To: Design, intralogistics trucks
Subject: Kick-off, autonomous forklift pallet mover

Warehouse and factory customers want pallets moved between floor, racks and lines without a driver. We will build a driverless pallet stacker for them, 300 a year.

Load and lift
- 1,400 kg with its centre 600 mm from the fork heels, lifted 1,600 mm in no more than 16 s.
- EN 13698-1 pallets, 800 x 1,200, entered from the short end: two openings 227.5 wide and 100 high, 145 apart. Racks are open at the floor.
- 150,000 full-load lifts.

Truck
- At most 1,900 long, 1,050 wide and 2,200 high with the forks down; 750 kg with battery, for goods lifts.
- Turning radius at most 1,350 mm.
- At least 1.3 m/s empty and 1.0 m/s laden on long runs; the approach to a pallet may be slow.
- Slopes to 2 %, and dips of 5 mm in the floor without losing drive.
- It finds its way without floor markings, over loads 1,200 mm tall.
- Some customers will add their own pallet camera high behind the load.

Energy
- 24 V, ten hours on a charge at 480 W average.
- Customers' docks reach the truck's left side, seen from its front, 450 mm above the floor and give 80 A. Full charge within 3 hours.

Surroundings and safety
- Indoors, 0 to 50 °C, IP20, people on foot nearby.
- ISO 3691-4, with the stop functions at PL d.

We are a mid-sized industrial truck builder with our own machining, fabrication, paint and assembly. Regular suppliers offer forgings, mouldings, castings, extrusions, gears, springs, electronics, fluid power, electric actuators and rubber parts.

Please come back with a layout, the load cases and a verdict on each target.

The designer's answer:

**What 1.4 t at 600 mm does to a light truck**

The payload is 13.7 kN. A counterbalanced truck is the first idea. With 1,200 mm of fork in 1,900 mm, 700 mm remain for the body. Even with the wheels at the heel and the truck's mass centre 600 mm behind them, 750 kg gives 450 kg·m against 1,400 x 0.6 = 840 kg·m. It tips. So legs run under the forks, with load wheels at their ends. The wheels' pivots are 667 mm from the heel, beyond the load's centre.

**Fitting fork, leg and wheel into a 100 mm opening**

Each fork is an inverted channel, 180 wide and 70 high, that closes over its leg. The forks are 210 apart and 570 overall, which leaves 15 mm at the outer blocks and 32 at the centre one. Lowered, their tops are at 90 mm.

The fork is 8 mm S355 plate, laser cut and folded. At the heel it carries 6.9 kN x 600 mm = 4.1 kN·m. Flat bars inside the flanges bring the section modulus to about 38 cm³, so the beam stress is about 108 MPa. The weld's corners see more, by estimate up to 240 MPa. The heel therefore has a milled groove for a full-penetration weld.

A leg is sawn bar, 101.6 x 63.5. About 7.3 kN at the pivot, 718 mm from the root, gives a little over 5 kN·m and about 77 MPa. Two 80 mm wheels share a rocker, at about 3.7 kN each against a rating of 600 kg. The rocker swings 4.8 degrees, which lifts a wheel's top to 84 mm, above the fork plate's underside at 82. Hence the window in each fork.

**A mast that the navigation lidar sees over**

A single fixed mast is simpler. But its upper rollers would rise to 2,027 mm, so its channels would stand behind the lidar for good, or push it up to about 2,100 mm on a taller post. I choose two stages. Lowered, the mast ends at about 1,310 mm, and the lidar looks out from 1,960 mm, well above a 1,200 mm load.

The load's moment about the chains is 13.7 kN x 657 mm = 9.0 kN·m. Rollers 300 mm apart take 15 kN each from it on both stages. They are rated at 15.5 kN, and the forks' own weight comes on top. That sum has to be worked out with the stronger heel; if it exceeds the rating, the rollers must stand further apart. The two channels of a stage, 114 deep and 12.7 thick, see about 70 MPa.

**Lifting 1,600 mm with an 800 mm ram**

One ram pushes the inner mast, and two leaf chains move the carriage twice as far. The ram needs (2 x 1,523 + 65) kg x 9.81 = 30.5 kN, with the moving masses estimated. On a 50 mm bore that is 15.5 MPa; the pump gives 18. Treated as a 40 mm rod over its whole extended 1,990 mm, the ram buckles at 66 kN. Each chain pulls 7.5 kN and breaks at 44.5.

At 58 mm/s the ram takes 1.8 kW of oil power from a 2.2 kW motor, which is tight. A spring drops the fixed end of a slack chain off its switch, which shuts the lowering valve.

**One wheel drives, steers and brakes**

Two fixed drive wheels would have to shove the load wheels sideways in a turn, and swivelling load wheels don't fit under a fork. One steered wheel at the front can turn the truck about the load wheels' line.

On a 2 % slope, with 2 % rolling resistance, 20.4 kN x 0.04 = 816 N, or 94 N·m at the 115 mm wheel radius. The motor gives 5.66 N·m x 22 x 0.95 = 118 N·m. It stands still on the drive plate while the wheel turns below it, so no cable twists. A motor that turned with the wheel would drag its cables through 220 degrees.

Even with 6 kN on the tyre and friction of 0.8 acting at its edge, steering needs 6,000 x 0.8 x 0.0375 = 180 N·m. The servo gives 1.27 x 35 x 6.15 x 0.86 = 235 N·m, through a slewing bearing that also carries the wheel.

Two sprung castors steady the front corners. In a 5 mm dip, with 1.2 mm of tyre worn away, their four springs take 4 x (450 + 45 x 6.2) = 2,916 N. Of the laden truck's 20.4 - 2 x 7.3 = 5.8 kN at the front, that leaves the drive wheel 2.9 kN, enough to pass on 816 N. Steel shims under the drive plate, eight on each side and 1.2 mm thick, come out in pairs as the tyre wears. Shims of 2.3 mm would come out about half as often, but 5 + 2.3 = 7.3 mm is more than the castors' 7 mm of travel, and the only braked wheel must stay on the floor.

**Choosing processes for 300 trucks**

The chassis is laser- and plasma-cut plate with sawn bar and channel, welded and painted. Pins and pulley bushes are turned. Spur gears and steering pinions are hobbed and case-hardened; the bevel set is bought. The gear housing joins two rooms at right angles, so it is sand cast in ductile iron with both rooms cored. Its faces have draft, and it is milled from three sides. The front cover, console and head are vacuum-formed ABS, which suits this volume and asks for 3 degrees of draft and generous radii. Brackets are folded sheet, most of them with clinched nuts. Motors, ram, pump, chains, bearings, cells and sensors are bought.

**Energy, leads and the pressure line**

Eight lithium iron phosphate cells hold 25.6 V x 210 Ah = 5.4 kWh. The worst current is 190 + 50 + 8 + 3 = 251 A for seconds, within the management unit's 300 A and the connector's 320 A. The charging pads face left at 450 mm.

Three leads reach the carriage in an energy chain that loops with the inner mast. The hose runs outside the drive wall, away from the steering, and a steel pipe goes on to the ram.

**Seeing people and stopping**

Safety scanners at both front corners and a rubber bumper watch the main direction of travel. Three stop buttons and the scanners work on two channels. No safety scanner looks past the forks, so travel that way is held to 0.3 m/s. Even at that speed two tonnes can pin someone against a rack, so a third safety scanner must watch that side. Where it can see past carriage, legs and pallet has to be worked out. A plain plate on the mast's top bar takes the customer's camera.

**Assembly and service**

The welded chassis gets its hose and wheels first, then the drive unit, built and shimmed on the bench, and the pump unit. Carriage, inner mast and ram go in together from above. Electrics, post and covers follow.

For a new tyre the truck is jacked up and the wheel steered to the front; tyre and hub slide off the shaft's flange and drop through the base plate. The battery tray slides out through the cabinet's door, and the traction motor then rises through a notch in the floor.

**Check against the memo**

- Payload and lift: the height is met, 2 x 800 = 1,600 mm. The 1,400 kg isn't shown until the mast rollers are worked out with the forks' weight. Sideways stability at full height, on wheels only 390 mm apart, is to be tested.
- Lift time: 1,600 / 116 = 13.8 s, to be tested because pump power is tight.
- Pallet fit: met, with 10 mm above the lowered forks.
- 150,000 lifts: missed with the heel as drawn; a stronger one is to be tested. The estimate is 200,000; the heel weld is the weak spot. If it breaks, the load falls, and the usual factor of 1.35 on stress leaves 200,000 / 1.35³ = 81,000. The heel must be reinforced until its corners see at most 195 MPa, 19 % less. Thicker bars alone don't do that: 19 mm instead of 9.5 would ease the flanges' lower edges, but at the fork's top, where the weld's corners are pulled, the beam stress would only fall from 69 to 64 MPa. How to strengthen the web and the bends has to be worked out, and adds weight.
- Size: met. Length is 1,733 of 1,900 over the front stop button, width 951 of 1,050, height 1,998 of 2,200. The raised mast reaches about 2,113.
- Mass: met as drawn, 680 kg of 750. The stronger heel and the third scanner have to fit into the other 70, and the truck is to be weighed.
- Turning radius: met, 1,195 mm of 1,350 at the bumper's corner.
- Speed: met. The drive gives 1.5 m/s empty, where 1.3 is asked, and I set 1.2 laden, where 1.0 is. Forks first it is 0.3.
- Slope: met, 94 N·m needed of 118.
- Dips: met. When a shim is due, 5 mm and 1.2 of tyre wear take 6.2 of the castors' 7 mm of travel.
- Navigation over the load: sight line met with the forks at travel height; high forks bring the load into the view to the rear. Navigation itself is to be tested.
- Customer's camera: met for the seat, 150 x 64 mm and 1,305 mm up with the mast down. A way for its lead up the moving mast isn't drawn yet.
- Ten hours: met with new, warm cells, 5,376 / 480 = 11.2 h. Ten hours take 89 % of their energy, so what aged or cold cells still give has to be worked out.
- Dock and charge: the pads' place is met. 210 / 80 = 2.6 h leaves out the truck's own draw and the slower end of the charge, so the 3 hours are to be tested.
- 0 to 50 °C and IP20: to be tested.
- ISO 3691-4 and PL d: missed on the fork side, which no safety scanner watches; otherwise designed for, to be tested. Only one wheel brakes; a laden stop from 1.2 m/s is estimated at 1.3 m and sets the scanner fields.

I have yet to draw the third scanner and the stronger heel into the model that follows. Both hold up its release, as does the sum for the mast rollers.

design.py (build123d, millimetres) builds the pieces and their assembly, and ends with product, the parts list, where each made piece names the folder of its shop programs. Part 1 of 6:

FILE: design.py
"""Driverless pallet stacker, 1,400 kg to 1,600 mm. The fork heel is y = HEEL; the forks point to +y."""

import functools
import math

from build123d import *


# Stock sheet and plate
T1, T2, T3, T5, T8, T10, T16, T19, T32, T38 = 1.21, 2.28, 3.04, 4.76, 7.94, 9.53, 15.88, 19.05, 31.75, 38.1
SIDES = (-1, 1)
CLEAR = {3: 3.4, 4: 4.5, 5: 5.5, 6: 6.6, 8: 9, 10: 11, 12: 13.5}  # ISO 273 clearance holes
PITCH = {3: 0.5, 4: 0.7, 5: 0.8, 6: 1, 8: 1.25, 10: 1.5, 12: 1.75}
CLINCH = {3: (4.2, 6.3, 1.5), 4: (5.4, 7.9, 2), 5: (6.4, 8.7, 2), 6: (8.7, 11, 4)}  # self-clinching nuts: hole, body, height
PANEL_HOLE = 22.5  # IEC 60947-5-1 push buttons
SWITCH_D = 12  # M12 x 1 proximity switches
RING_GRIP, SEAT_GRIP = 0.015, 0.04  # seats of ball bearings are N7, those of the gear housing's taper roller cups P7
CUP_PLAY = 0.02  # H7 in the gear lid, which slides over its cup; that ring stands still under a load that does not turn
DOWEL_SLIP = 6.03  # a dowel is tight in one piece and slips into the other
LEAD = 1  # lead-in chamfer of seats and pilots; small bores have half of it

# Lift: the forks rise twice the ram's stroke
STROKE, RAISED = 800, 75
FORK_RAISED = 2 * RAISED
CHANNEL_W, CHANNEL_H, CHANNEL_T = 114.3, 44.45, 12.7
MAST_X, MAST_FRONT, MAST_TOP, OUTER_TOP = 330, -152, 1245, 1265
OUTER_Y = MAST_FRONT + CHANNEL_W / 2
INNER_X, INNER_Y, INNER_FOOT, FINGER_GAP = 280, -89, 88, 25  # ISO 13854, between the lowered top bar and the bulkhead
TOP_BAR, BAR_Z = (2 * (INNER_X - CHANNEL_H), CHANNEL_W, 25.4), MAST_TOP + FINGER_GAP
INNER_TOP = BAR_Z + TOP_BAR[2]
TIE_Z, TIE_H = 125, 50
ROLLER_D, ROLLER_BORE, ROLLER_W, ROLLER_Z = 88.4, 45, 28, (127, 427)  # 15.5 kN each; sold in steps of 0.5 to suit the channel
STUB_COLLAR_D, STUB_COLLAR, STUB_FLOOR, STUB_RELIEF = 52, 5.5, 8, (20, 1)
STUB_SPIGOT, STUB_SEAT = 10, 4  # a pilot that only places the stub for welding
SIDE_ROLLER, SIDE_PLAY, HOLDER_D = (24, 18), 0.2, 36  # in each stub, on the channel's web
SIDE_SHIM = (25, 35, 2)  # a pack of 0 to 4, chosen at assembly to leave SIDE_PLAY
HOLDER_JACKS = ((-13, -7), (13, 7))  # two M4 screws push a side roller's holder out
SIDE_AXIS = MAST_X - CHANNEL_T - INNER_X - SIDE_PLAY - SIDE_ROLLER[0] / 2
RAM_BORE, RAM_D, ROD_D, RAM_BASE, PISTON_L, GLAND_L, PORT_Z = 50, 60, 40, 40, 40, 50, 25
CHAIN_X, CHAIN_R, CHAIN_H, CHAIN_W = 80, 45, 12, 22
PULLEY_W, PULLEY_D, PULLEY_DROP = 56, 92, 56  # the top bar is close enough to keep the chains on
PULLEY_X, PULLEY_Z = CHAIN_X - PULLEY_W / 2, BAR_Z - PULLEY_DROP
PULLEY_BEARING = (30, 62, 16)  # 6206
PULLEY_PIN_D, BUSH_FLANGE, PULLEY_PLAY, LUG_W = 25, 3, 0.5, 70
LUG_X = (PULLEY_X - BUSH_FLANGE - PULLEY_PLAY - T10, PULLEY_X + PULLEY_W + BUSH_FLANGE + PULLEY_PLAY)
ANCHOR_BAR, ANCHOR_L, CHAIN_LUG_L = (44.45, 38.1), 76, 50
ANCHOR_Z, CHAIN_LUG_Z, ANCHOR_SCREW_X = 1060, 180, 24
STUD_L, STUD_UP, CLEVIS_H, ANCHOR_NUT = 110, 90, 36, (12, 18, 10.8)  # the stud on the carriage takes up 3.8 % of a chain's length
SLACK_DROP, SLACK_BORE, SLACK_NECK, SLACK_FLAG = 12, 12.5, (19, 20), (32, 10)  # a spring pulls the fixed end of a slack or broken chain down, off its switch
SLACK_SWITCHES, SLACK_SWITCH_L = [(s * CHAIN_X, ANCHOR_Z - SLACK_NECK[1] - SLACK_FLAG[1] / 2) for s in SIDES], 20
WIRE_X, WIRE_Z, WIRE_PLATE, WIRE_END_L = -150, 172, (30, 76), 16  # the height encoder's wire ends on the carriage
TOP_PLATE, TOP_PLATE_X, TOP_PLATE_SCREWS = (150, 64), -195, ((-25, 0), (15, 0))

# Carriage and forks
FORK_L, FORK_W, FORK_H, FORK_X, FORK_TOP = 1220, 180, 70, 195, 90
FORK_BEND, FORK_TAPER, FORK_NOSE, FORK_TIP_H, FORK_TIP_W, FORK_TIP_R = 18, 900, 1070, T8 + T32, 90, 30
FORK_WINDOW = (84, 170)  # over the load wheels
FORK_GROOVE = 6.35  # radius of the J-groove for the heel's full-penetration weld, over the web and both bends
CARRIAGE_X, CARRIAGE_SHOULDER, CARRIAGE_TOP, CARRIAGE_BACK, CHEEK_X, CHEEK_FRONT = 340, 310, 458, -25.4, 230, -128
HEEL = CARRIAGE_BACK + T38
DOUBLER = (9.525, 41.275, 300)  # inside each fork's heel
CONDUIT, CONDUIT_WALL, CONDUIT_L, CONDUIT_ANGLE = 12.7, 2.4, 990, 18  # for the tip sensor's lead, in the fork's inner bend
TIP_SENSOR_Y, TIP_SIGHT = 1180, 20
PALLET_SWITCH, PALLET_SWITCH_L, PALLET_SWITCH_SINK = (45, 115), 52, 3  # faces the boards of an EN 13698-1 pallet, standing or lifted
FORK_LIDAR_AT = (160, -70)  # on the cross beam: it looks over the legs and under the raised forks
CARRIER_X, CARRIER_R, CARRIER_H, CARRIER_LOOP = 160, 55, 15, 250  # the carriage's leads hang in an energy chain, whose loop rises with the inner mast
CARRIER_END, CARRIER_END_Z, CARRIER_SCREWS = (46, 36), (1095, 410), ((-17, 10), (17, 10))  # on the bulkhead and on the carriage
CARRIER_OFF = (CARRIAGE_BACK - MAST_FRONT) / 2 - CARRIER_R
LOOM_D, LOOM_PITCH, LOOM_TOP, CLIP_X, CLIP_Z, CLIP_OFF, CLIP_SCREW = 4, 4.5, 446, 118, (380, 250), 4, 12
CLIPS = [(s * CLIP_X, z, 90 + 90 * s) for s in SIDES for z in CLIP_Z] + [(0, LOOM_TOP + LOOM_PITCH / 2, -90)]  # x, z, and the way to the screw

# Chassis
FACE_Y = MAST_FRONT - T10  # the bulkhead's front
BEAM_Z, BEAM_H, RAM_SCREW_SINK = 15, 63.5, 13
BEAM_TOP = BEAM_Z + BEAM_H
LEG_W, LEG_ROOT, LEG_END, CHEEK_START, LEG_TIP = 101.6, MAST_FRONT + CHANNEL_W, 575, 500, 785
LEG_BEVEL = 30
LOAD_D, LOAD_W, PIVOT_Y, TANDEM = 80, 70, 680, 50
LOAD_BEARING = (20, 47, 14)  # 6204
PIVOT_D, BUSH_D, AXLE_END_D, ROCKER_X, ROCKER_TOP, STOP_BAR = 16, 20, 16, 40.5, 29.4, (25.4, 7.938)
BASE_TOP = 54.5
BASE_Z = BASE_TOP - T16
BUMPER_X, BUMPER_Y, BUMPER_ARC, BUMPER_CORNER, BUMPER_W, BUMPER_Z, BUMPER_GRIP = 475.5, -489, 2100, 140, 30, 32, 8
CASTOR_X, CASTOR_Y, CASTOR_H, CASTOR_D, CASTOR_W, CASTOR_TRAIL, CASTOR_WELL = 270, -262, 140, 100, 36, 32, 176
CASTOR_PIVOT, CASTOR_SWING, SPRING_X, SPRING_Z = -30, 6.5, 38, (62, 114)  # 7 mm of travel at the wheel
CASTOR_SCREWS = [(sx * 40, sy * 30) for sx in SIDES for sy in SIDES]
WALL_X, WALL_FRONT, RAIL_X, RAIL_BAR, BRIDGE_HOLE, BRIDGE_FRONT = 160, -405, 158, (44.45, 15.875), (214, -192), -330
WALL_WINDOW = (-235, 235, 100, 80)
HOSE_X, HOSE_Z, HOSE_D, HOSE_R = 190, BEAM_TOP + PORT_Z, 14, 90  # EN 857 1SC DN8, 215 bar, R85 at least; the drive wall parts it from the steering
HOSE_CLIP_Y, HOSE_CLIP_SCREW = -258, (0, 20)
PIPE_D, PIPE_R, RAM_TURN = 12, 36, -25  # steel pipe 12 x 1.5 from the ram to the bulkhead
PORT_THREAD, CONE_THREAD = (16.66, 1.337, 12), (18, 1.5, 8)  # G3/8, and M18 x 1.5 of the ISO 8434-1 12L cone: diameter, pitch, length
COUPLING_L, PIPE_NUT_L, UNION_BACK, UNION_FRONT, UNION_ARM = 19, 16, 18, 36, 24
FERRULE, HOSE_END_L, HOSE_ELBOW = (20, 32), 54, (32, 56)
PUMP_X, PUMP_Y, PUMP_Z, BLOCK = 275, -250, 400, (140, 140, 72)
TANK, TANK_NECK = (138, 156, 230), (96, 16)  # 4 litres, filled with 3.4, of which the ram takes 1.6
PUMP_SCREWS, PUMP_MOTOR_SCREWS = [(sx * 60, sy * 58) for sx in SIDES for sy in SIDES], ((0, -63), (0, 63))
SCANNER_X, SCANNER_Y, SCANNER_H, SCANNER_FOOT = 330, -380, 84, 8
SCANNER_SCREWS, SCANNER_JACKS = ((-48, 0), (48, 0)), ((-48, 13), (48, 13), (0, -46))  # three set screws level the beam
HOOD, HOOD_Y, HOOD_SCREWS = ((42, 0), (62, -22)), (-50, 10), ((-18, -28), (18, -28))

# Drive unit, about the steering axis
STEER_Y, WHEEL_D, WHEEL_W, RIM_D, RIM_BORE, WEB_T = -290, 230, 75, 200, 186, 10
AXLE_Z = WHEEL_D / 2
WELL_D, WELL_BAY = 280, (240, 120)
DECK_TOP, DECK_X, DECK_Y, DECK_SCREW_X, DECK_SCREW_Y = 337.5, 200, (-122, 124), 186, (-102, 10, 60, 108)
DECK_Z = DECK_TOP - T16
DECK_SCREWS = [(s * DECK_SCREW_X, y) for s in SIDES for y in DECK_SCREW_Y]
WEAR_SHIMS, WEAR_SHIM_W = 8, 32  # on each rail; one pair comes out for each 1.21 that the tyre has worn, which lowers the unit as far
RAIL_TOP = DECK_Z - WEAR_SHIMS * T1
SPUR_M, SPUR_TEETH, SPUR_Z, SPUR_W = 1.5, (17, 75), 247, 18
OFFSET = SPUR_M * sum(SPUR_TEETH) / 2
BEVEL_M, BEVEL_TEETH, BEVEL_FACE, BEVEL_SHIFT = 2.5, (12, 60), 22, 0.35
RING_M, RING_TEETH, RING_W, RING_BORE, RING_PILOT, RING_RACE = 2, (20, 123), 24, 100, 110, 190
BACKLASH, KEY_PLAY = 0.12, 0.04
PINION_PLAY = 0.02  # H7/g6: the pinions slide onto their keyed shafts, so no press force goes through a motor's or encoder's bearings
PINION_R, PINION_ANGLE, PINION_BORE, PINION_W = RING_M * sum(RING_TEETH) / 2, 20, 14, 22
PAN_R, PAN_ROOM, PAN_UNDER, PAN_FLOOR, PAN_TOP, GEAR_ROOM = 137, 116, (233.5, 237), 244, 268, 61
LID_TOP = PAN_TOP + T19
BARREL_R, BARREL_ROOM, BARREL_FLOOR, COVER_X, SNOUT_X = 90, 77.5, 41, 98, -11
WHEEL_BEARING, WHEEL_BEARING_X, RIB_D = (35, 62, 18), (-3, 24), 54  # 32007
PINION_BEARING, PINION_BEARING_Z, PINION_PASS = (20, 42, 15), 198, 38  # 32004
MESH_SHIM, GREASE_RING = 0.5, 0.3  # the shim packs, 0 to 1 in steps of 0.05, set both bevel gears by their contact pattern
WHEEL_SEAL, MOTOR_SEAL = (45, 62, 7), (30, 47, 7)  # DIN 3760
FLANGE_D, FLANGE_T, PILOT_D, CROWN_BORE, CROWN_X = 98, 14, 50, 30, (42, 72)
CROWN_WASHER = (13, 37, 12)
CONE_GRIP = 0.02  # m5: the wheel bearings' cones turn under their load
WEB_X = -WHEEL_W / 2 + WEB_T
SCREW_ROOM = (20, 3)  # in the pan's floor, under the motor pinion
MOTOR_SHAFT_D, MOTOR_D, MOTOR_H, MOTOR_FLANGE, MOTOR_FOOT = 12, 150, 215, 160, 12
REDUCER_SPIGOT, REDUCER_FOOT, REDUCER_H, REDUCER_RATIO, OUTPUT_TOP, SUN_L = 50, 8, 82, 35, 24, 12
SERVO_FRAME, SERVO_H = 60, (70, 36, 34)  # motor, end shield, encoder cap
SERVO_SHAFT_D, SERVO_CORE, SERVO_CORE_Z, SERVO_END = 14, (32, 50), REDUCER_H + 10, REDUCER_H + 94  # the rotor's shaft carries the reducer's sun gear
GASKET_T, DRAIN, LEVEL_Z, LEVEL_FACE = 0.5, (0, -68), 256, (20, 2)  # filled to the level plug, the spur gears dip in the oil
OIL_WAY, OIL_WAY_D, OIL_WAY_L = (OFFSET, 45), 10, 72  # joins the two gear rooms beside the lower pinion bearing
VENT_ANGLE, VENT_THREAD, VENT_R, VENT_D, VENT_RISE = -70, 11, 110, (6.8, 10), 14  # drilled from the rim and from below
ZERO_SWITCH = (0, 108)  # over a ring screw's head at zero, and again every 45 degrees; the absolute encoder tells which


def ring_of(radius, count, start=0):
    """Points on a bolt circle."""
    return [polar(radius, start + 360 * k / count) for k in range(count)]


def polar(radius, angle):
    return radius * math.cos(math.radians(angle)), radius * math.sin(math.radians(angle))


PINION_AT = [polar(PINION_R, 180 + PINION_ANGLE), polar(PINION_R, -PINION_ANGLE)]  # steering, encoder
WHEEL_SCREWS, COVER_SCREWS = ring_of(38, 6), ring_of(83.5, 8, 22.5)
LID_SCREWS, LID_DOWELS = ring_of(127, 6, 30), [polar(127, 60), polar(127, 200)]
OUTER_RING_SCREWS, RING_DOWELS, INNER_RING_SCREWS = ring_of(108, 8), [polar(108, 70), polar(108, 240)], ring_of(76, 6, 30)
MOTOR_SCREWS, REDUCER_SCREWS, ENCODER_SCREWS = ring_of(94, 4, 45), ring_of(38, 4), ring_of(38, 2, 90)

# Battery cabinet
CABINET_X, CABINET_Y, CABINET_Z, CABINET_H, CABINET_LIP = 310, -378, 670, 315, 30
CABINET_TOP, CABINET_MID, CABINET_DEPTH = CABINET_Z + CABINET_H, CABINET_Z + CABINET_H / 2, FACE_Y - CABINET_Y
CABINET_SCREWS = [(s * 270, CABINET_MID + v * 125) for s in SIDES for v in SIDES]
DOOR_SCREW_X, DOOR_SCREW_Z = 292, (-138, 0, 138)
GROMMETS, GROMMET_HOLE, ROOF_GROMMET = ((112, 125), (164, 125)), 25, (45, -215)  # from the bulkhead, from mid height
PLUG, PLUG_AT, PLUG_SCREWS, PLUG_NOSE = (84, 50, 44), (138, 57), ((-10, 10), (10, 10)), (72, 24, 28)  # each half of the connector
PLUG_X, PLUG_SEAT = (GROMMETS[1][0] - GROMMETS[0][0]) / 2, 25
CELL, CELL_COUNT, CELL_Y, CELL_POLE, POLE_H = (54, 174, 207), 8, -275, 61.5, 5
SEPARATOR, CELL_VENT, VENT_WINDOW = 1, 22, 32  # strap and pad have a window over each cell's burst vent
CELL_PITCH = CELL[0] + SEPARATOR
CELL_X = [(k - (CELL_COUNT - 1) / 2) * CELL_PITCH for k in range(CELL_COUNT)]
BUSBAR_W, BUSBAR_BOW, POLE_WASHER = 22, 14, (6.4, 14, 1.5)
FILM, FOAM, FOAM_GAP, SIDE_FOAM, END_FOAM = 0.5, 8, 5.5, (CELL_COUNT * CELL_PITCH + SEPARATOR, 50), (100, 180)  # the foam takes up the cells' tolerance and swelling
TRAY_X, TRAY_Y, TRAY_LIP, TRAY_EAR = SIDE_FOAM[0] / 2 + FOAM_GAP, CELL[1] / 2 + FOAM_GAP, 130, 30  # inside
TRAY_Z, END_PLATE_H, STRAP_Z, STRAP = CABINET_Z + 2 * T2, 195, FILM + CELL[2] + FOAM_GAP, (56, 20)  # the strap stays 24 from the poles
POLE_Z = TRAY_Z + FILM + CELL[2] + POLE_H
STRAP_SCREWS = [(sx * (TRAY_X + 18), sy * 12) for sx in SIDES for sy in SIDES]
TRAY_END, GUIDE, GUIDE_PLAY = TRAY_X + T3 + 2, (29, 44), 1  # the tray slides out through the door between two guides
TRAY_SCREWS = [(s * (TRAY_END + 19), GUIDE[1] / 2 - T2) for s in SIDES]
MOTOR_NOTCH = (140, STEER_Y + 70)  # in the cabinet's floor: with the tray out, the traction motor rises through it and comes out forward
CABINET_VENT, CABINET_VENTS = (70, 4), [(80, -80 - 10 * k) for k in range(6)]  # let a cell's gas out
BMS_BOX, BMS_Z, BMS_STUDS, BMS_STUD_L, BMS_TERMINAL = (150, 130, 26), 113, ((-62, -55), (62, 55)), 35, (22, 30, 14)
CONTROLLER, CONTROLLER_AT = (220, 150, 62), (-140, -268)
CONTROLLER_SCREWS = [(sx * 90, sy * 82) for sx in SIDES for sy in SIDES]
BOARD, BOARD_AT, BOARD_T, STANDOFF_H = (150, 110), (175, -295), 1.6, 12
BOARD_SCREWS = [(x, sy * 50) for x in (-70, 0, 70) for sy in SIDES]
BOARD_ROWS = (("left lamp", "charge", "strip", "spot", "sounder", "pump", "valve", "right lamp"), ("status lamp", "blue lamp", "green lamp", "module", "CAN", "safe", "supply"))
BOARD_PLUGS = {name: ((k - len(row) // 2 + 0.5) * pitch + (4 if k >= len(row) // 2 else -4), y)
               for row, pitch, y in zip(BOARD_ROWS, (12, 15), (-48, 48)) for k, name in enumerate(row)}

# Boxes on the bulkhead: x, z, width, height, depth
BOXES = {
    "Traction inverter": (-262, 480, 120, 190, 70),
    "Main contactor": (-274, 632, 60, 44, 62),
    "Second contactor": (-112, 632, 60, 44, 62),
    "Safety relays": (-250, 234, 130, 64, 45),
    "Main fuse": (-185, 628, 36, 52, 36),
    "Branch fuses": (-141, 545, 118, 44, 30),
    "Pump fuse": (110, 505, 36, 52, 36),
    "Pump contactor": (130, 410, 60, 44, 62),
    "Charge contactor": (-262, 320, 50, 44, 50),
    "Steering drive": (-205, 1135, 130, 110, 55),
    "Converter": (205, 1072, 130, 70, 52),
    "Network switch": (205, 1178, 130, 56, 40),
    "Sounder": (150, 600, 60, 60, 36),
}
EAR, EAR_T, SOCKET_PITCH, POWER_STUD, BOOT_L = 14, 3, 20, (10, 12), 26
STUD_SPOTS = {**{name: [(0, -13), (0, 13)] for name in ("Main fuse", "Main contactor", "Second contactor", "Charge contactor", "Pump fuse", "Pump contactor")},
              "Traction inverter": [(-30, 74), (20, 74)]}
CONTACTORS = ("Main contactor", "Second contactor", "Pump contactor")
PHASE_X, PHASE_Z, PHASE_D, PHASE_L = 14, (-65, -18, 29), 16, 34
STOP_X, STOP_Z, STOP_PLATE, STOP_FOOT, STOP_SCREW_X = 338, 1130, (104, 82), 48, 303
STOP_SCREW_Z = (-29, 29)
PAD_Y, PAD_Z, PAD_BLOCK, PAD, PAD_SINK, PAD_STUD = -250, 450, (170, 100, 24), (130, 26, 8), 4, 45
PAD_PITCH, PAD_SCREWS, PAD_PLATE_Y, PAD_PLATE_SCREWS = 48, ((-74, 0), (74, 0)), (-345, -102), [(y, s * 45) for y in (-132, -112) for s in SIDES]
MAST_SWITCH = (-262, 175)  # sees the inner mast while the forks are at travel height or lower
BUNDLE, LANE = ((-292, -250, 1058), (-336, -170, 975), (-336, -98, 880), (-336, -92, 370), (-336, -190, 290)), 6.5  # the cables on the left channel
SERVO_LEAD, SERVO_LEAD_Z, MARKER = ((-352, -222, 950), (-352, -212, 720)), (505, 542), (8, 12, 24)  # the steering servo's leads, and their marker ties
SIDE_LOOM, SIDE_LANES, SIDE_CLAMP_Z = (CABINET_X + 7, CABINET_Y + 10), 9, (740, 920)  # the leads on the cabinet's right side

# Post and head
POST, POST_BACK, POST_T, POST_R, POST_Z, POST_TOP = (101.6, 50.8), (76.2, 101.6), 4.762, 7.5, 1100, 1815
POST_FOOT, POST_FOOT_Z = (160, 150), 1170
POST_SCREWS = [(s * 64, v * 55) for s in SIDES for v in SIDES]
POST_BACK_Y = FACE_Y - T10 - POST_BACK[1] / 2
POST_Y = POST_BACK_Y - (POST_BACK[1] + POST[1]) / 2
POST_FACE = POST_Y - POST[1] / 2
HEAD_Y, HEAD_FOOT, HEAD_CROWN, HEAD_H, HEAD_WALL, HEAD_R = -272, (196, 216), (168, 186), 137, 3, 20
HEAD_BAND, HEAD_DRAFT, HEAD_SCREW_Z, HEAD_LIP, HEAD_FRONT_LIP = 30, 3, 16, (160, 26), (152, 24)
HEAD_LEDGE = (61, 77)  # over the camera, the front steps back between these heights
HEAD_SCREWS = {"-X": 55, "+X": 55, "-Y": 66}  # to each side of the middle of that face
HEAD_FLOOR = POST_TOP + T3
STAND, STAND_H, LIDAR_SCREWS, HEIGHT = (110, 124), 58, ring_of(56, 4, 45), 1998
CAMERA, CAMERA_Z, CAMERA_SCREWS = (96, 28, 36), 1856, ((-22, 0), (22, 0))
STATUS, STATUS_Z, STATUS_Y = (100, 24, 14), 1908, -360
DOME_Y, DOME_SCREWS = -350, ((-12, 0), (12, 0))
BLUE_LAMP, POST_CAMERA, BEACON_Z, ANTENNA_Z = (10, 1748), (8, 1668), 1600, 1318
BLANK_D, BLANK_AT = 16, (8, 1300)  # a way to the leads in the post
POST_CLIP_Z, POST_CLIP = (1470, 1495), (22, 10, 8)
LAMP_EARS, BEACON_EARS, LEAD_HOLE = ((0, -29), (0, 29)), ((0, -26), (0, -44)), 8
DEVICE_Z, DEVICE_H, DEVICE_BACK, DEVICE_LIP = 1515, 255, -170, 38
DEVICE_SCREW_Z, SAFETY_LEAD_Z = (1535, 1750), 1500
MODULE, MODULE_AT, MODULE_SCREWS, MODULE_PLUG = (90, 160, 84), (-244, 1672), ((0, -88), (0, 88)), (20, 34, 14)
RADIO, RADIO_Y, RADIO_Z, SHELF_SCREWS, RADIO_SCREWS = (56, 100, 72), -218, 1408, ((-30, -22), (30, -22)), ((0, -35), (0, 35))
RADIO_SOCKETS = ((-34, 34), (-34, 14))

# Covers
SKIN, LEAN = 3, 2.5
SKIRT = Plane((0, -429, 70), x_dir=(1, 0, 0), z_dir=(0, -math.sin(math.radians(LEAN)), math.cos(math.radians(LEAN))))
SKIRT_ARC, SKIRT_CORNER, SKIRT_X, SKIRT_DRAFT, SKIRT_DEPTH, SKIRT_EDGE = 1500, 85, 366, 3, 330, 16
SKIRT_BACK, SKIRT_FOOT, SKIRT_HEM, SKIRT_TOP, SKIRT_SHOULDER, WING_TOP, WING_Y = -165, 62, 104, 398, 326, 212, -340
STEM_X, STEM_TRIM, STEM_TOP, STEM_FLARE, STEM_ROOT, LEDGE = 122, 152, 890, 0.5, 45, 300
ARCH_X, ARCH_Y, ARCH_TOP = 272, -322, 142  # over the scanners
WING_SCREW_Y, WING_SCREW_Z, TAB_W, TAB_Z = -200, (125, 190), 44, (113, 202)  # the tabs end above the scanners' beam
LAMP_W, LAMP_H, LAMP_T, LAMP_X, LAMP_BACK, LAMP_SLOT = 106, 34, 6, 218, 188, (170, 190)
LAMP_SLOT_X, LAMP_SLOT_Y, LAMP_TAIL, LAMP_TIP, LAMP_CORNER = 232, -280, 64, 12, (12, 4)
STRIP_W, STRIP_Z, STRIP_T, STRIP_PROUD, STRIP_SCREWS, STRIP_GAP = 28, (470, 850), 12, 2, (-160, 0, 160), 4
LABEL, LABEL_RISE, LABEL_W = (235, 60), (45, 12), 232
STEM_SCREW_W, STEM_GAP, BOND, FOAM_TAPE = 809, 0.05, 0.1, (10, 0.8)
CONSOLE_Y, CONSOLE_BACK, CONSOLE_X, CONSOLE_BROW, CONSOLE_WAIST, CONSOLE_CHIN, CONSOLE_CHIN_X = -476, -168, 275, 1160, 1085, 858, 186
CONSOLE_SLOPE, CONSOLE_RUN, CONSOLE_R, CONSOLE_DRAFT, CONSOLE_FLARE, CONSOLE_HEM = 37, 198, 24, 3, 18, 865
CHEEK_EDGE = ((-150, 1228), (-268, 1228), (-372, 1085), (-412, 985), (-425, 886), (-456, 856))
NOTCH_X, NOTCH_Y, DIMPLE, DIMPLE_D, DIMPLE_DEPTH, EAR_SCREW = 58, -362, (172, 972), 22, 10, (-190, 1243)
SCOOP_L, SCOOP_TAIL, DESK_SINK, DESK_FLANK, NOTCH_RIM, RIM_R = 44, 8, 5, 30, 15, 7
FRONT_STOP_Z, SPOT_Z, SPOT_HOLE = 1095, 933, 40.5
STOP_BACKING = (470, 50, 20)
DESK = Plane((0, CONSOLE_Y, CONSOLE_BROW), x_dir=(1, 0, 0), z_dir=(0, *polar(1, 90 + CONSOLE_SLOPE)))
RECESS = DESK.offset(-DESK_SINK)
PANEL_X, PANEL_RUN = 250, (16, 186)
SCREEN, SCREEN_AT = (150, 120), (-160, 104)
SCREEN_SCREWS = [(sx * 70, sy * 55) for sx in SIDES for sy in SIDES]
BUTTONS = [(x, s) for s in (140, 64) for x in (105, 161, 217)]

# The crate on the forks
CRATE, CRATE_Y, CRATE_FOOT, PLY = (900, 1210, 870), HEEL + 5, (80, 240, 100), 15
LATCH_Y, BATTEN_Y, BATTEN = (165, 1070), (75, 280, 975, 1160), (115, 140, 18)
POUCH_AT, HAND_HOLE, CRATE_SCREWS = (685, 585), (330, 115), [(y, z) for y in (50, 470) for z in (48, 296, 466)]

WAYS = {"+Z": ((1, 0, 0), (0, 0, 1)), "-Z": ((1, 0, 0), (0, 0, -1)), "-Y": ((1, 0, 0), (0, -1, 0)),
        "+Y": ((-1, 0, 0), (0, 1, 0)), "+X": ((0, 1, 0), (1, 0, 0)), "-X": ((0, -1, 0), (-1, 0, 0))}
OUT = {-1: "-X", 1: "+X"}
ON_FLOOR = (Align.CENTER, Align.CENTER, Align.MIN)
CUT = Mode.SUBTRACT


# ---------------------------------------------------------------- features, used inside BuildPart
def at(x, y, z, way="+Z"):
    """A place whose own z points along way; on upright faces its own y points up."""
    return Location(Plane((x, y, z), *WAYS[way]))


def block(size, place=Location(), corner=0, mode=Mode.ADD):
    """A block that stands on place, with its upright edges rounded."""
    with BuildSketch(Plane(place)) as outline:
        RectangleRounded(*size[:2], corner) if corner else Rectangle(*size[:2])
    extrude(outline.sketch, amount=size[2], mode=mode)


def boss(d, height, place=Location(), mode=Mode.ADD):
    with Locations(place):
        Cylinder(d / 2, height, align=ON_FLOOR, mode=mode)


def holes(d, spots, depth, place=Location()):
    """Holes at spots of place, from its face along its z."""
    with Locations(*[place * Pos(*spot) for spot in spots]):
        Cylinder(d / 2, depth, align=ON_FLOOR, mode=CUT)


def lead_in(d, spots, place, size=LEAD):
    """Chamfers the mouths of holes that go down from place."""
    for spot in spots:
        turned([(0, 0), (d / 2 + size, 0), (d / 2, -size), (0, -size)], place * Pos(*spot), CUT)


def prism(points, height, plane=Plane.XY, corner=0, mode=Mode.ADD):
    with BuildSketch(plane) as outline:
        Polygon(*points, align=None)
        if corner:
            fillet(outline.vertices(), corner)
    extrude(outline.sketch, amount=height, dir=plane.z_dir, mode=mode)


def turned(profile, place=Location(), mode=Mode.ADD):
    """Revolves (radius, z) points about the z of place."""
    with BuildSketch(Plane(place * Rot(90, 0, 0))) as section:
        Polygon(*profile, align=None)
    revolve(section.sketch, Axis(place.position, Plane(place).z_dir), mode=mode)


def folded(line, t, r, width, plane=Plane.XY):
    """Sheet of thickness t that lies left of the line, bent to an inside radius r."""
    ways = [(Vector(b) - Vector(a)).normalized() for a, b in zip(line, line[1:])]
    lefts = [Vector(-w.Y, w.X) for w in ways]
    mitres = [lefts[0], *((a + b) / (1 + a.dot(b)) for a, b in zip(lefts, lefts[1:])), lefts[-1]]
    near, far = [Vector(p) for p in line], [Vector(p) + m * t for p, m in zip(line, mitres)]
    with BuildSketch(plane) as section:
        Polygon(*near, *far[::-1], align=None)
        for k in range(1, len(line) - 1):
            outer, inner = (near, far) if ways[k - 1].cross(ways[k]).Z > 0 else (far, near)
            fillet(section.vertices().sort_by_distance(inner[k])[0], r)
            fillet(section.vertices().sort_by_distance(outer[k])[0], r + t)
    extrude(section.sketch, amount=width, dir=plane.z_dir)


def box_tube(w, h, wall, r, length):
    with BuildSketch() as section:
        RectangleRounded(w, h, r)
        RectangleRounded(w - 2 * wall, h - 2 * wall, r - wall, mode=CUT)
    extrude(section.sketch, amount=length)


def mirrored(half):
    """A closed outline from its right half."""
    return [*half, *[(-x, y) for x, y in half[::-1]]]


def shifted(spots, x, y):
    return [(x + u, y + v) for u, v in spots]


def keyway(bore, key, z0, z1, side=1):
    """DIN 6885 keyway in a hub, on that side of x."""
    reach = bore / 2 + KEYS[key][2]
    block((reach, key + KEY_PLAY, z1 - z0), Pos(side * reach / 2, 0, z0), mode=CUT)


def keyseat(shaft, key, z, side=1):
    """DIN 6885 keyseat in a shaft, on that side of x, about z."""
    height, length, _, depth = KEYS[key]
    with BuildSketch(Plane.YZ.offset(side * (shaft / 2 - depth))) as slot:
        with Locations((0, z)):
            SlotOverall(length, key, rotation=90)
    extrude(slot.sketch, amount=side * height, mode=CUT)


KEYS = {4: (4, 14, 1.8, 2.5), 5: (5, 20, 2.3, 3), 6: (6, 16, 2.8, 3.5), 8: (7, 28, 3.3, 4)}  # width: height, length, in hub, in shaft


def half_tooth(module, teeth, radius, shift=0.0, backlash=BACKLASH):
    """Half the angle that an involute tooth of 20 degrees spans at a radius."""
    pitch, pressure = module * teeth / 2, math.radians(20)
    base = pitch * math.cos(pressure)
    roll = math.acos(base / max(radius, base))
    thick = module * (math.pi / 2 + 2 * shift * math.tan(pressure)) - backlash
    return thick / (2 * pitch) + math.tan(pressure) - pressure - math.tan(roll) + roll


def spur_teeth(module, teeth, z0, z1):
    """An involute wheel with a tooth on +x."""
    pitch = module * teeth / 2
    root, tip = pitch - 1.25 * module, pitch + module
    foot = max(root, pitch * math.cos(math.radians(20)))
    edges = []
    for k in range(teeth):
        point = lambda r, side, n=k: polar(r, 360 * n / teeth + side * math.degrees(half_tooth(module, teeth, r)))
        for side in SIDES:
            edges.append(Edge.make_three_point_arc(*(point(r, side) for r in (foot, (foot + tip) / 2, tip))))
            if foot > root:
                edges.append(Edge.make_line(point(root, side), point(foot, side)))
        edges += [Edge.make_line(point(tip, -1), point(tip, 1)), Edge.make_line(point(root, 1), point(root, -1, k + 1))]
    extrude(Face(Wire(edges)).moved(Pos(0, 0, z0)), amount=z1 - z0, dir=(0, 0, 1))


def bevel_teeth(teeth, mate, shift):
    """Straight bevel teeth round +z, the cone's apex at the origin. Returns the root cone's toe and heel as (radius, z)."""
    cone = math.atan2(teeth, mate)
    pitch, virtual = BEVEL_M * teeth / 2, teeth / math.cos(cone)
    back = pitch / math.cos(cone)
    toe = 1 - BEVEL_FACE * math.sin(cone) / pitch
    root, tip = back - (1.25 - shift) * BEVEL_M, back + (1 + shift) * BEVEL_M

    def point(radius, side):
        angle = side * half_tooth(BEVEL_M, virtual, max(radius, root), shift, 2 * BACKLASH)
        rise = radius * math.cos(angle) - back
        return Vector(pitch + rise * math.cos(cone), radius * math.sin(angle), pitch / math.tan(cone) - rise * math.sin(cone))

    radii = [root - 0.6, *(root + (tip - root) * k / 4 for k in range(1, 5))]
    heel = [point(r, -1) for r in radii] + [point(r, 1) for r in radii[::-1]]
    tooth = Solid.make_loft([Wire.make_polygon([p * f for p in heel]) for f in (0.995, toe + 0.005)], ruled=True)
    add([tooth.rotate(Axis.Z, 360 * k / teeth) for k in range(teeth)])
    foot = point(root, 0)
    return (foot.X * toe, foot.Z * toe), (foot.X, foot.Z)


# ---------------------------------------------------------------- chassis
def box_screws(name):
    x, z, w, h, _ = BOXES[name]
    across = (-w / 2 + 12, w / 2 - 12) if w > 100 else (0,)
    return [(x + u, z + v * (h + EAR) / 2) for u in across for v in SIDES]


ANCHOR_SCREWS = [(s * CHAIN_X + u * ANCHOR_SCREW_X, ANCHOR_Z + ANCHOR_BAR[1] / 2) for s in SIDES for u in SIDES]
STOP_SCREWS = [(s * STOP_SCREW_X, STOP_Z + v) for s in SIDES for v in STOP_SCREW_Z]
LOOM_HOLES = [(115, 1140), (-205, 103), (222, 103)]  # for the carriage, the height encoder and the fork lidar


def make_bulkhead():
    """The wall between mast and machinery, which carries both."""
    with BuildPart() as part:
        prism(mirrored([(70, BEAM_Z), (MAST_X, BEAM_Z), (MAST_X, MAST_TOP)]), T10)
        block((150, 300, T10), Pos(0, 150), 20, CUT)  # the drive unit swings through here
        block((160, 250, T10), Pos(0, 500), 25, CUT)
        holes(CONE_THREAD[0] + 1, [(HOSE_X, HOSE_Z)], T10)
        holes(GROMMET_HOLE, LOOM_HOLES, T10)
        holes(CLEAR[12], ANCHOR_SCREWS, T10)
        holes(SWITCH_D, [MAST_SWITCH, *SLACK_SWITCHES], T10)
        holes(10, shifted(POST_SCREWS, 0, POST_FOOT_Z), T10)
        holes(8, CABINET_SCREWS, T10)
        holes(6, STOP_SCREWS, T10)
        holes(5, [spot for name in BOXES for spot in box_screws(name)], T10)
        holes(4, shifted(CARRIER_SCREWS, CARRIER_X, CARRIER_END_Z[0]), T10)
    return part.part


def bumper_plan(inset, z=0):
    """The bumper's outline from above, drawn in by inset."""
    with BuildSketch(Plane.XY.offset(z)) as plan:
        with Locations((0, BUMPER_Y + BUMPER_ARC)):
            Circle(BUMPER_ARC - inset)
        with Locations((0, FACE_Y)):
            Rectangle(2 * (BUMPER_X - inset), 500, align=(Align.CENTER, Align.MAX), mode=Mode.INTERSECT)
        fillet([v for v in plan.vertices() if v.Y < FACE_Y - 1 and abs(v.X) > 1], BUMPER_CORNER - inset)
    return plan.sketch


SCANNERS = [Pos(s * SCANNER_X, SCANNER_Y, BASE_TOP) * Rot(0, 0, s * 45) for s in SIDES]


def make_base_plate():
    with BuildPart() as part:
        extrude(bumper_plan(BUMPER_W - BUMPER_GRIP), amount=T16)
        holes(WELL_D, [(0, STEER_Y)], T16)
        block((*WELL_BAY, T16), Pos(0, STEER_Y - WELL_BAY[1] / 2), 8, CUT)
        holes(CASTOR_WELL, [(s * CASTOR_X, CASTOR_Y) for s in SIDES], T16)
        for scanner in SCANNERS:
            holes(6, SCANNER_SCREWS, T16, scanner * Pos(0, 0, -BASE_TOP))
    return part.part


SENSOR_EARS = ((-38, 0), (38, 0))
BEAM_SCREWS = shifted(SENSOR_EARS, WIRE_X, 0) + shifted(SENSOR_EARS, FORK_LIDAR_AT[0], FORK_LIDAR_AT[1] - INNER_Y)


def make_cross_beam():
    """Carries the ram and ties the legs to the mast. Its underside is z = 0, and the ram stands on x = y = 0."""
    with BuildPart() as part:
        block((2 * MAST_X, CHANNEL_W, BEAM_H), Pos(0, OUTER_Y - INNER_Y))
        holes(CLEAR[12], [(0, 0)], BEAM_H)
        holes(20, [(0, 0)], RAM_SCREW_SINK)
        for spot in BEAM_SCREWS:
            tapped_blind(5, 12, Pos(*spot, BEAM_H))
    return part.part


def make_leg():
    """Its root, z = 0, is bevelled from above and below, and welded through to the cross beam."""
    with BuildPart() as part:
        block((LEG_W, BEAM_H, LEG_END - LEG_ROOT))
        chamfer(part.edges().filter_by(Axis.X).group_by(Axis.Z)[0], LEG_BEVEL)
    return part.part


def make_leg_cheek():
    """About the rocker's pivot."""
    start, tip, top, foot = CHEEK_START - PIVOT_Y, LEG_TIP - PIVOT_Y, BEAM_TOP - LOAD_D / 2, BEAM_Z - LOAD_D / 2
    with BuildPart() as part:
        prism([(start, foot), (tip - 40, foot), (tip, foot + 10), (tip, top - 6), (tip - 40, top), (start, top)], T10, corner=5)
        holes(PIVOT_D, [(0, 0)], T10)
    return part.part


def make_leg_nose():
    with BuildPart() as part:
        block((LEG_W, 40, T10))
    return part.part


def make_rocker_stop():
    with BuildPart() as part:
        block((*STOP_BAR, LEG_W))
    return part.part


def make_rocker_plate():
    with BuildPart() as part:
        prism(mirrored([(TANDEM + 22, -20), (TANDEM + 22, 16), (26, ROCKER_TOP)]), T10, corner=10)
        for d, spots in ((BUSH_D, [(0, 0)]), (AXLE_END_D, [(s * TANDEM, 0) for s in SIDES])):
            holes(d, spots, T10)
            lead_in(d, spots, Pos(0, 0, T10), LEAD / 2)
    return part.part


def make_load_spacer():
    """Between a load bearing's inner ring and the rocker plate, with 0.2 of play."""
    return sleeve(LOAD_BEARING[0] + 0.2, 26, ROCKER_X - LOAD_W / 2 - 0.2)


def make_load_axle():
    collar, seat, end, tip = LOAD_W / 2 - LOAD_BEARING[2], LOAD_BEARING[0] / 2, AXLE_END_D / 2 + 0.02, ROCKER_X + 9
    half = [(0, tip), (end - 0.5, tip), (end, tip - 0.5), (end, ROCKER_X), (seat - 0.5, ROCKER_X), (seat, ROCKER_X - 0.5), (seat, collar), (12.5, collar)]
    with BuildPart() as part:
        turned(half + [(r, -z) for r, z in half[::-1]])
    return part.part


PIVOT_GRIP = LEG_W + 2 * T10


def make_pivot_pin():
    r, groove = PIVOT_D / 2 - 0.025, PIVOT_GRIP + 0.4
    with BuildPart() as part:
        turned([(0, -4), (10.5, -4), (11, -3.5), (11, 0), (r, 0), (r, groove), (6, groove), (6, groove + 1.35), (r, groove + 1.35),  # DIN 6799 groove
                (r, groove + 4), (r - 1, groove + 5), (0, groove + 5)])
    return part.part


def make_drive_wall():
    y, z, w, h = WALL_WINDOW
    top = RAIL_TOP - RAIL_BAR[1]
    with BuildPart() as part:
        prism([(WALL_FRONT, BASE_TOP), (FACE_Y, BASE_TOP), (FACE_Y, top), (WALL_FRONT, top)], T10)
        block((w, h, T10), Pos(y, z), 20, CUT)
        holes(6, shifted([HOSE_CLIP_SCREW], HOSE_CLIP_Y, HOSE_Z), T10)
    return part.part


def make_drive_rail(side=1):
    with BuildPart() as part:
        block((*RAIL_BAR, FACE_Y - WALL_FRONT))
        spots = [(-side * (x - RAIL_X - RAIL_BAR[0] / 2), STEER_Y + y - WALL_FRONT) for x, y in DECK_SCREWS if x > 0]
        holes(12, spots, RAIL_BAR[1], at(0, RAIL_BAR[1] / 2, 0, "-Y"))
    return part.part


def make_drive_rail_left():
    return make_drive_rail(-1)


def make_wear_shim():
    """A fork round the drive plate's screws: it pulls out to the front when they are slackened."""
    front, back = DECK_Y
    with BuildPart() as part:
        block((WEAR_SHIM_W, back - front, T1), Pos(0, (front + back) / 2), 4)
        holes(CLEAR[12], [(0, DECK_SCREW_Y[0])], T1)
        block((CLEAR[12], back - DECK_SCREW_Y[0], T1), Pos(0, (back + DECK_SCREW_Y[0]) / 2), mode=CUT)
    return part.part


def make_castor_bridge():
    """Its ear carries the skirt's tab."""
    inner, back, front, outer = WALL_X + T10 - CASTOR_X, FACE_Y - CASTOR_Y, BRIDGE_FRONT - CASTOR_Y, MAST_X - CASTOR_X
    ear = [(wing(1) * Pos(s * (TAB_W / 2 - 4), CASTOR_H + T10 / 2, -SKIN - T5)).position - Vector(CASTOR_X, CASTOR_Y) for s in SIDES]
    with BuildPart() as part:
        prism([(inner, front), (outer - 5, front), (outer, front + 5), (outer, ear[0].Y - 20), *[(p.X, p.Y) for p in ear], (outer, back), (inner, back)], T10)
        holes(CLEAR[8], CASTOR_SCREWS, T10)
        holes(GROMMET_HOLE, [(BRIDGE_HOLE[0] - CASTOR_X, BRIDGE_HOLE[1] - CASTOR_Y)], T10)
    return part.part


def make_pump_shelf():
    """The power unit slides in from the front, its tank's neck in the slot."""
    half, front, slot = BLOCK[0] / 2, -78, TANK_NECK[0] + 4
    with BuildPart() as part:
        prism([(-half, front), (half, front), (half, BLOCK[1] / 2), (MAST_X - PUMP_X, FACE_Y - PUMP_Y), (-half, FACE_Y - PUMP_Y)], T10)
        holes(slot, [(0, 0)], T10)
        block((slot, -front, T10), Pos(0, front / 2), mode=CUT)
        holes(8, PUMP_SCREWS, T10)
    return part.part


def make_skirt_tab():
    with BuildPart() as part:
        block((TAB_W, TAB_Z[1] - TAB_Z[0], T5), Pos(0, sum(TAB_Z) / 2), 4)
        holes(5, [(0, z) for z in WING_SCREW_Z], T5)
    return part.part


def make_console_tab():
    """About its screw; its foot stands on the bulkhead."""
    reach, drop = FACE_Y - EAR_SCREW[0] - 0.3, EAR_SCREW[1] - MAST_TOP + 40
    with BuildPart() as part:
        prism([(-12, -12), (reach, -drop), (reach, 10), (-12, 10)], T5)
        holes(5, [(0, 0)], T5)
    return part.part


# ---------------------------------------------------------------- mast, carriage and forks
def channel(length):
    """Mast channel along z, its back on y = 0."""
    block((CHANNEL_W, CHANNEL_H, length), Pos(0, CHANNEL_H / 2))
    block((CHANNEL_W - 2 * CHANNEL_T, CHANNEL_H, length), Pos(0, CHANNEL_H / 2 + CHANNEL_T), mode=CUT)


def make_outer_channel():
    with BuildPart() as part:
        channel(OUTER_TOP - BEAM_TOP)
    return part.part


def make_outer_channel_left():
    with BuildPart() as part:
        channel(OUTER_TOP - BEAM_TOP)
        holes(6, [(OUTER_Y - y, PAD_Z + z - BEAM_TOP) for y, z in PAD_PLATE_SCREWS], CHANNEL_T, at(0, CHANNEL_T, 0, "-Y"))
    return part.part


def make_inner_channel(side=1):
    """The stubs' seats are blind: the inside of the web is the unbroken track of the carriage's side rollers."""
    r = STUB_SPIGOT / 2
    with BuildPart() as part:
        channel(INNER_TOP - INNER_FOOT)
        for z in ROLLER_Z:
            turned([(0, 0), (r, 0), (r, STUB_SEAT), (0, STUB_SEAT + 0.6 * r)], at(side * (OUTER_Y - INNER_Y), 0, z - INNER_FOOT, "+Y"), CUT)
    return part.part


def make_inner_channel_left():
    return make_inner_channel(-1)

def make_top_bar():
    with BuildPart() as part:
        block(TOP_BAR)
        holes(CLEAR[12], [(0, 0)], TOP_BAR[2])
        holes(8, shifted(TOP_PLATE_SCREWS, TOP_PLATE_X, 0), TOP_BAR[2])
    return part.part


def make_top_plate():
    """A seat on the top bar for a customer's pallet camera."""
    with BuildPart() as part:
        block((*TOP_PLATE, T10), corner=8)
        holes(CLEAR[8], TOP_PLATE_SCREWS, T10)
    return part.part


def make_wire_plate():
    """Stands out of the carriage plate, which is y = 0. The height encoder's wire ends here, and so reads the forks themselves."""
    with BuildPart() as part:
        block((*WIRE_PLATE, T10), Pos(0, -WIRE_PLATE[1] / 2))
        fillet(part.edges().filter_by(Axis.Z).group_by(Axis.Y)[0], 8)
        holes(5, [(0, INNER_Y - CARRIAGE_BACK)], T10)
    return part.part


def make_mast_tie():
    with BuildPart() as part:
        block((2 * (INNER_X - CHANNEL_H), TIE_H, T10))
    return part.part


def make_pulley_lug():
    with BuildPart() as part:
        with BuildSketch():
            Circle(LUG_W / 2)
            Rectangle(LUG_W, PULLEY_DROP, align=(Align.CENTER, Align.MIN))
        extrude(amount=T10)
        holes(PULLEY_PIN_D, [(0, 0)], T10)
    return part.part


def make_pulley():
    """Grooved for the leaf chain."""
    rim, floor, seat, deep = PULLEY_D / 2, CHAIN_R - CHAIN_H / 2 - 0.2, (PULLEY_BEARING[1] - RING_GRIP) / 2, PULLEY_BEARING[2]
    near, far = ((PULLEY_W + s * CHAIN_W) / 2 for s in SIDES)
    with BuildPart() as part:
        turned([(seat + 0.5, 0), (rim - 1, 0), (rim, 1), (rim, PULLEY_W - 1), (rim - 1, PULLEY_W), (seat + 0.5, PULLEY_W), (seat, PULLEY_W - 0.5),
                (seat, PULLEY_W - deep), (seat - 4, PULLEY_W - deep), (seat - 4, deep), (seat, deep), (seat, 0.5)])
        turned([(floor, near), (rim, near), (rim, far), (floor, far)], mode=CUT)
    return part.part


PIN_L = LUG_X[1] + T10 - LUG_X[0] + 1  # stands out of the lugs, so that its bolt squeezes nothing but the washer


def make_pulley_pin():
    r = PULLEY_PIN_D / 2 - 0.02
    with BuildPart() as part:
        turned([(0, -5), (15, -5), (15.5, -4.5), (15.5, 0), (r, 0), (r, PIN_L - LEAD), (r - LEAD, PIN_L), (0, PIN_L)])
        tapped_blind(10, 22, Pos(0, 0, PIN_L))
    return part.part


def tapped_blind(d, depth, place, pitch=None):
    """A tapped hole down from place, with the tap drill's run-out and point."""
    pitch = pitch or PITCH[d]
    core, floor = (d - pitch) / 2, -depth - 3 * pitch
    turned([(0, 0), (d / 2, 0), (d / 2, -depth), (core, -depth), (core, floor), (0, floor - 0.6 * core)], place, CUT)


def sleeve(bore, d, length):
    with BuildPart() as part:
        boss(d, length)
        boss(bore, length, mode=CUT)
    return part.part


def make_pulley_bush():
    """Pressed into a bearing. The two of a pulley meet in its middle, so no side force passes from flange to flange through the balls."""
    bore, seat, flange, end, edge = PULLEY_PIN_D / 2 + 0.02, PULLEY_BEARING[0] / 2 + 0.005, 19, PULLEY_W / 2, LEAD / 2
    with BuildPart() as part:
        turned([(bore + LEAD, -BUSH_FLANGE), (flange - LEAD, -BUSH_FLANGE), (flange, LEAD - BUSH_FLANGE), (flange, 0), (seat, 0), (seat, end - edge),
                (seat - edge, end), (bore + edge, end), (bore, end - edge), (bore, LEAD - BUSH_FLANGE)])
    return part.part


STUB_END = STUB_COLLAR + ROLLER_W - 1.5


def make_roller_stub():
    """Carries a mast roller, and in its bore the side roller. It is welded all round its collar."""
    spigot, seat, bore, tip = STUB_SPIGOT / 2 - 0.05, ROLLER_BORE / 2 + 0.01, HOLDER_D / 2, 0.5 - STUB_SEAT
    relief, floor = STUB_RELIEF[0] / 2, STUB_FLOOR - STUB_RELIEF[1]
    with BuildPart() as part:
        turned([(0, tip), (spigot - 0.5, tip), (spigot, tip + 0.5), (spigot, 0), (STUB_COLLAR_D / 2, 0), (STUB_COLLAR_D / 2, STUB_COLLAR), (seat, STUB_COLLAR), (seat, STUB_END - LEAD),
                (seat - LEAD, STUB_END), (bore + LEAD, STUB_END), (bore, STUB_END - LEAD), (bore, STUB_FLOOR), (relief, STUB_FLOOR), (relief, floor), (0, floor)])
    return part.part


def make_anchor_block():
    """Holds a chain's fixed end. Its back is y = 0, and the chain stands on x = 0."""
    with BuildPart() as part:
        block((ANCHOR_L, *ANCHOR_BAR), Pos(0, ANCHOR_BAR[0] / 2))
        holes(CLEAR[12], [(0, INNER_Y - CHAIN_R - MAST_FRONT)], ANCHOR_BAR[1])
        holes(12, [(s * ANCHOR_SCREW_X, ANCHOR_BAR[1] / 2) for s in SIDES], ANCHOR_BAR[0], at(0, 0, 0, "+Y"))
    return part.part


def make_anchor_sleeve():
    """Lies on the nuts of a chain's fixed end. While the chain is taut, its neck bears under the anchor block, z = 0, and its flange faces the slack switch."""
    bore, neck, flag, shoulder, end = SLACK_BORE / 2, SLACK_NECK[0] / 2, SLACK_FLAG[0] / 2, -SLACK_NECK[1], -SLACK_NECK[1] - SLACK_FLAG[1]
    with BuildPart() as part:
        turned([(bore, 0), (neck - 0.5, 0), (neck, -0.5), (neck, shoulder), (flag - 0.5, shoulder), (flag, shoulder - 0.5), (flag, end), (bore, end)])
    return part.part


def make_chain_lug():
    with BuildPart() as part:
        block((CHAIN_LUG_L, *ANCHOR_BAR), Pos(0, -ANCHOR_BAR[0] / 2))
        holes(CLEAR[12], [(0, INNER_Y + CHAIN_R - CARRIAGE_BACK)], ANCHOR_BAR[1])
    return part.part


FORK_FLAT = FORK_W / 2 - FORK_BEND - T8
CONDUIT_AT = polar(FORK_BEND - CONDUIT / 2, CONDUIT_ANGLE)
TIP_LEADS = [(s * (FORK_X - FORK_FLAT - CONDUIT_AT[0]), FORK_TOP - T8 - FORK_BEND + CONDUIT_AT[1]) for s in SIDES]
CARRIAGE_SCREWS = shifted(CARRIER_SCREWS, CARRIER_X, CARRIER_END_Z[1]) + [spot for x, z, turn in CLIPS for spot in shifted([polar(CLIP_SCREW, turn)], x, z)]


def make_carriage_plate():
    foot, notch = FORK_TOP - FORK_H, LEG_W / 2 + 12
    with BuildPart() as part:
        prism(mirrored([(CARRIAGE_X, foot), (CARRIAGE_X, CARRIAGE_SHOULDER), (CHEEK_X + 10, CARRIAGE_TOP)]), T38, corner=12)
        for s in SIDES:
            block((2 * notch, 2 * (FORK_TOP - T8), T38), Pos(s * FORK_X, 0), 16, CUT)  # passes over the leg
            block((64, 220, T38), Pos(s * 160, 300), 25, CUT)
        block((190, 160, T38), Pos(0, 330), 25, CUT)
        holes(LEAD_HOLE, TIP_LEADS, T38)
        holes(SWITCH_D, [PALLET_SWITCH], T38)
        for spot in CARRIAGE_SCREWS:
            tapped_blind(4, 10, Pos(*spot, T38))
    return part.part


def make_carriage_cheek():
    with BuildPart() as part:
        prism([(CARRIAGE_BACK, INNER_FOOT), (CARRIAGE_BACK, CARRIAGE_TOP), (CHEEK_FRONT + 20, CARRIAGE_TOP), (CHEEK_FRONT, CARRIAGE_TOP - 20),
               (CHEEK_FRONT, INNER_FOOT + 20), (CHEEK_FRONT + 20, INNER_FOOT)], T16)
        holes(STUB_SPIGOT, [(INNER_Y, z) for z in ROLLER_Z], T16)
    return part.part


TIP_SCREWS = ((-16, 0), (16, 0))


def make_fork(groove=FORK_GROOVE):
    """An inverted channel that closes over the leg. Its top is z = 0, and its heel is welded through to the carriage plate."""
    half, bend = FORK_W / 2, FORK_BEND + T8
    with BuildPart() as part:
        folded([(half, -FORK_H), (half, 0), (-half, 0), (-half, -FORK_H)], T8, FORK_BEND, FORK_NOSE, Plane.XZ.offset(-FORK_NOSE))
        prism([(FORK_TAPER, -FORK_H), (FORK_NOSE, -FORK_H), (FORK_NOSE, -FORK_TIP_H)], FORK_W, Plane.YZ.offset(-half), mode=CUT)
        with BuildSketch(Plane.XY.offset(-T8)) as tongue:
            Polygon(*mirrored([(FORK_FLAT - 6, FORK_NOSE), (FORK_TIP_W / 2, FORK_L)]), align=None)
            fillet(tongue.vertices().group_by(Axis.Y)[-1], FORK_TIP_R)
        extrude(amount=T8)
        block((*FORK_WINDOW, T8), Pos(0, PIVOT_Y - HEEL, -T8), 20, CUT)
        holes(4, shifted(TIP_SCREWS, 0, TIP_SENSOR_Y), T8, Pos(0, 0, -T8))
        if groove:
            boss(2 * groove, 2 * FORK_FLAT, at(-FORK_FLAT, 0, 0, "+X"), CUT)
            for s in SIDES:
                end = Pos(s * half, 0, -bend)
                with BuildSketch(Plane(end)) as section:
                    Circle(groove)
                revolve(section.sketch, Axis((s * FORK_FLAT, 0, -bend), (0, -s, 0)), 90, mode=CUT)
                with Locations(end):
                    Sphere(groove, arc_size2=0, align=(Align.CENTER, Align.CENTER, Align.MAX), mode=CUT)
    return part.part
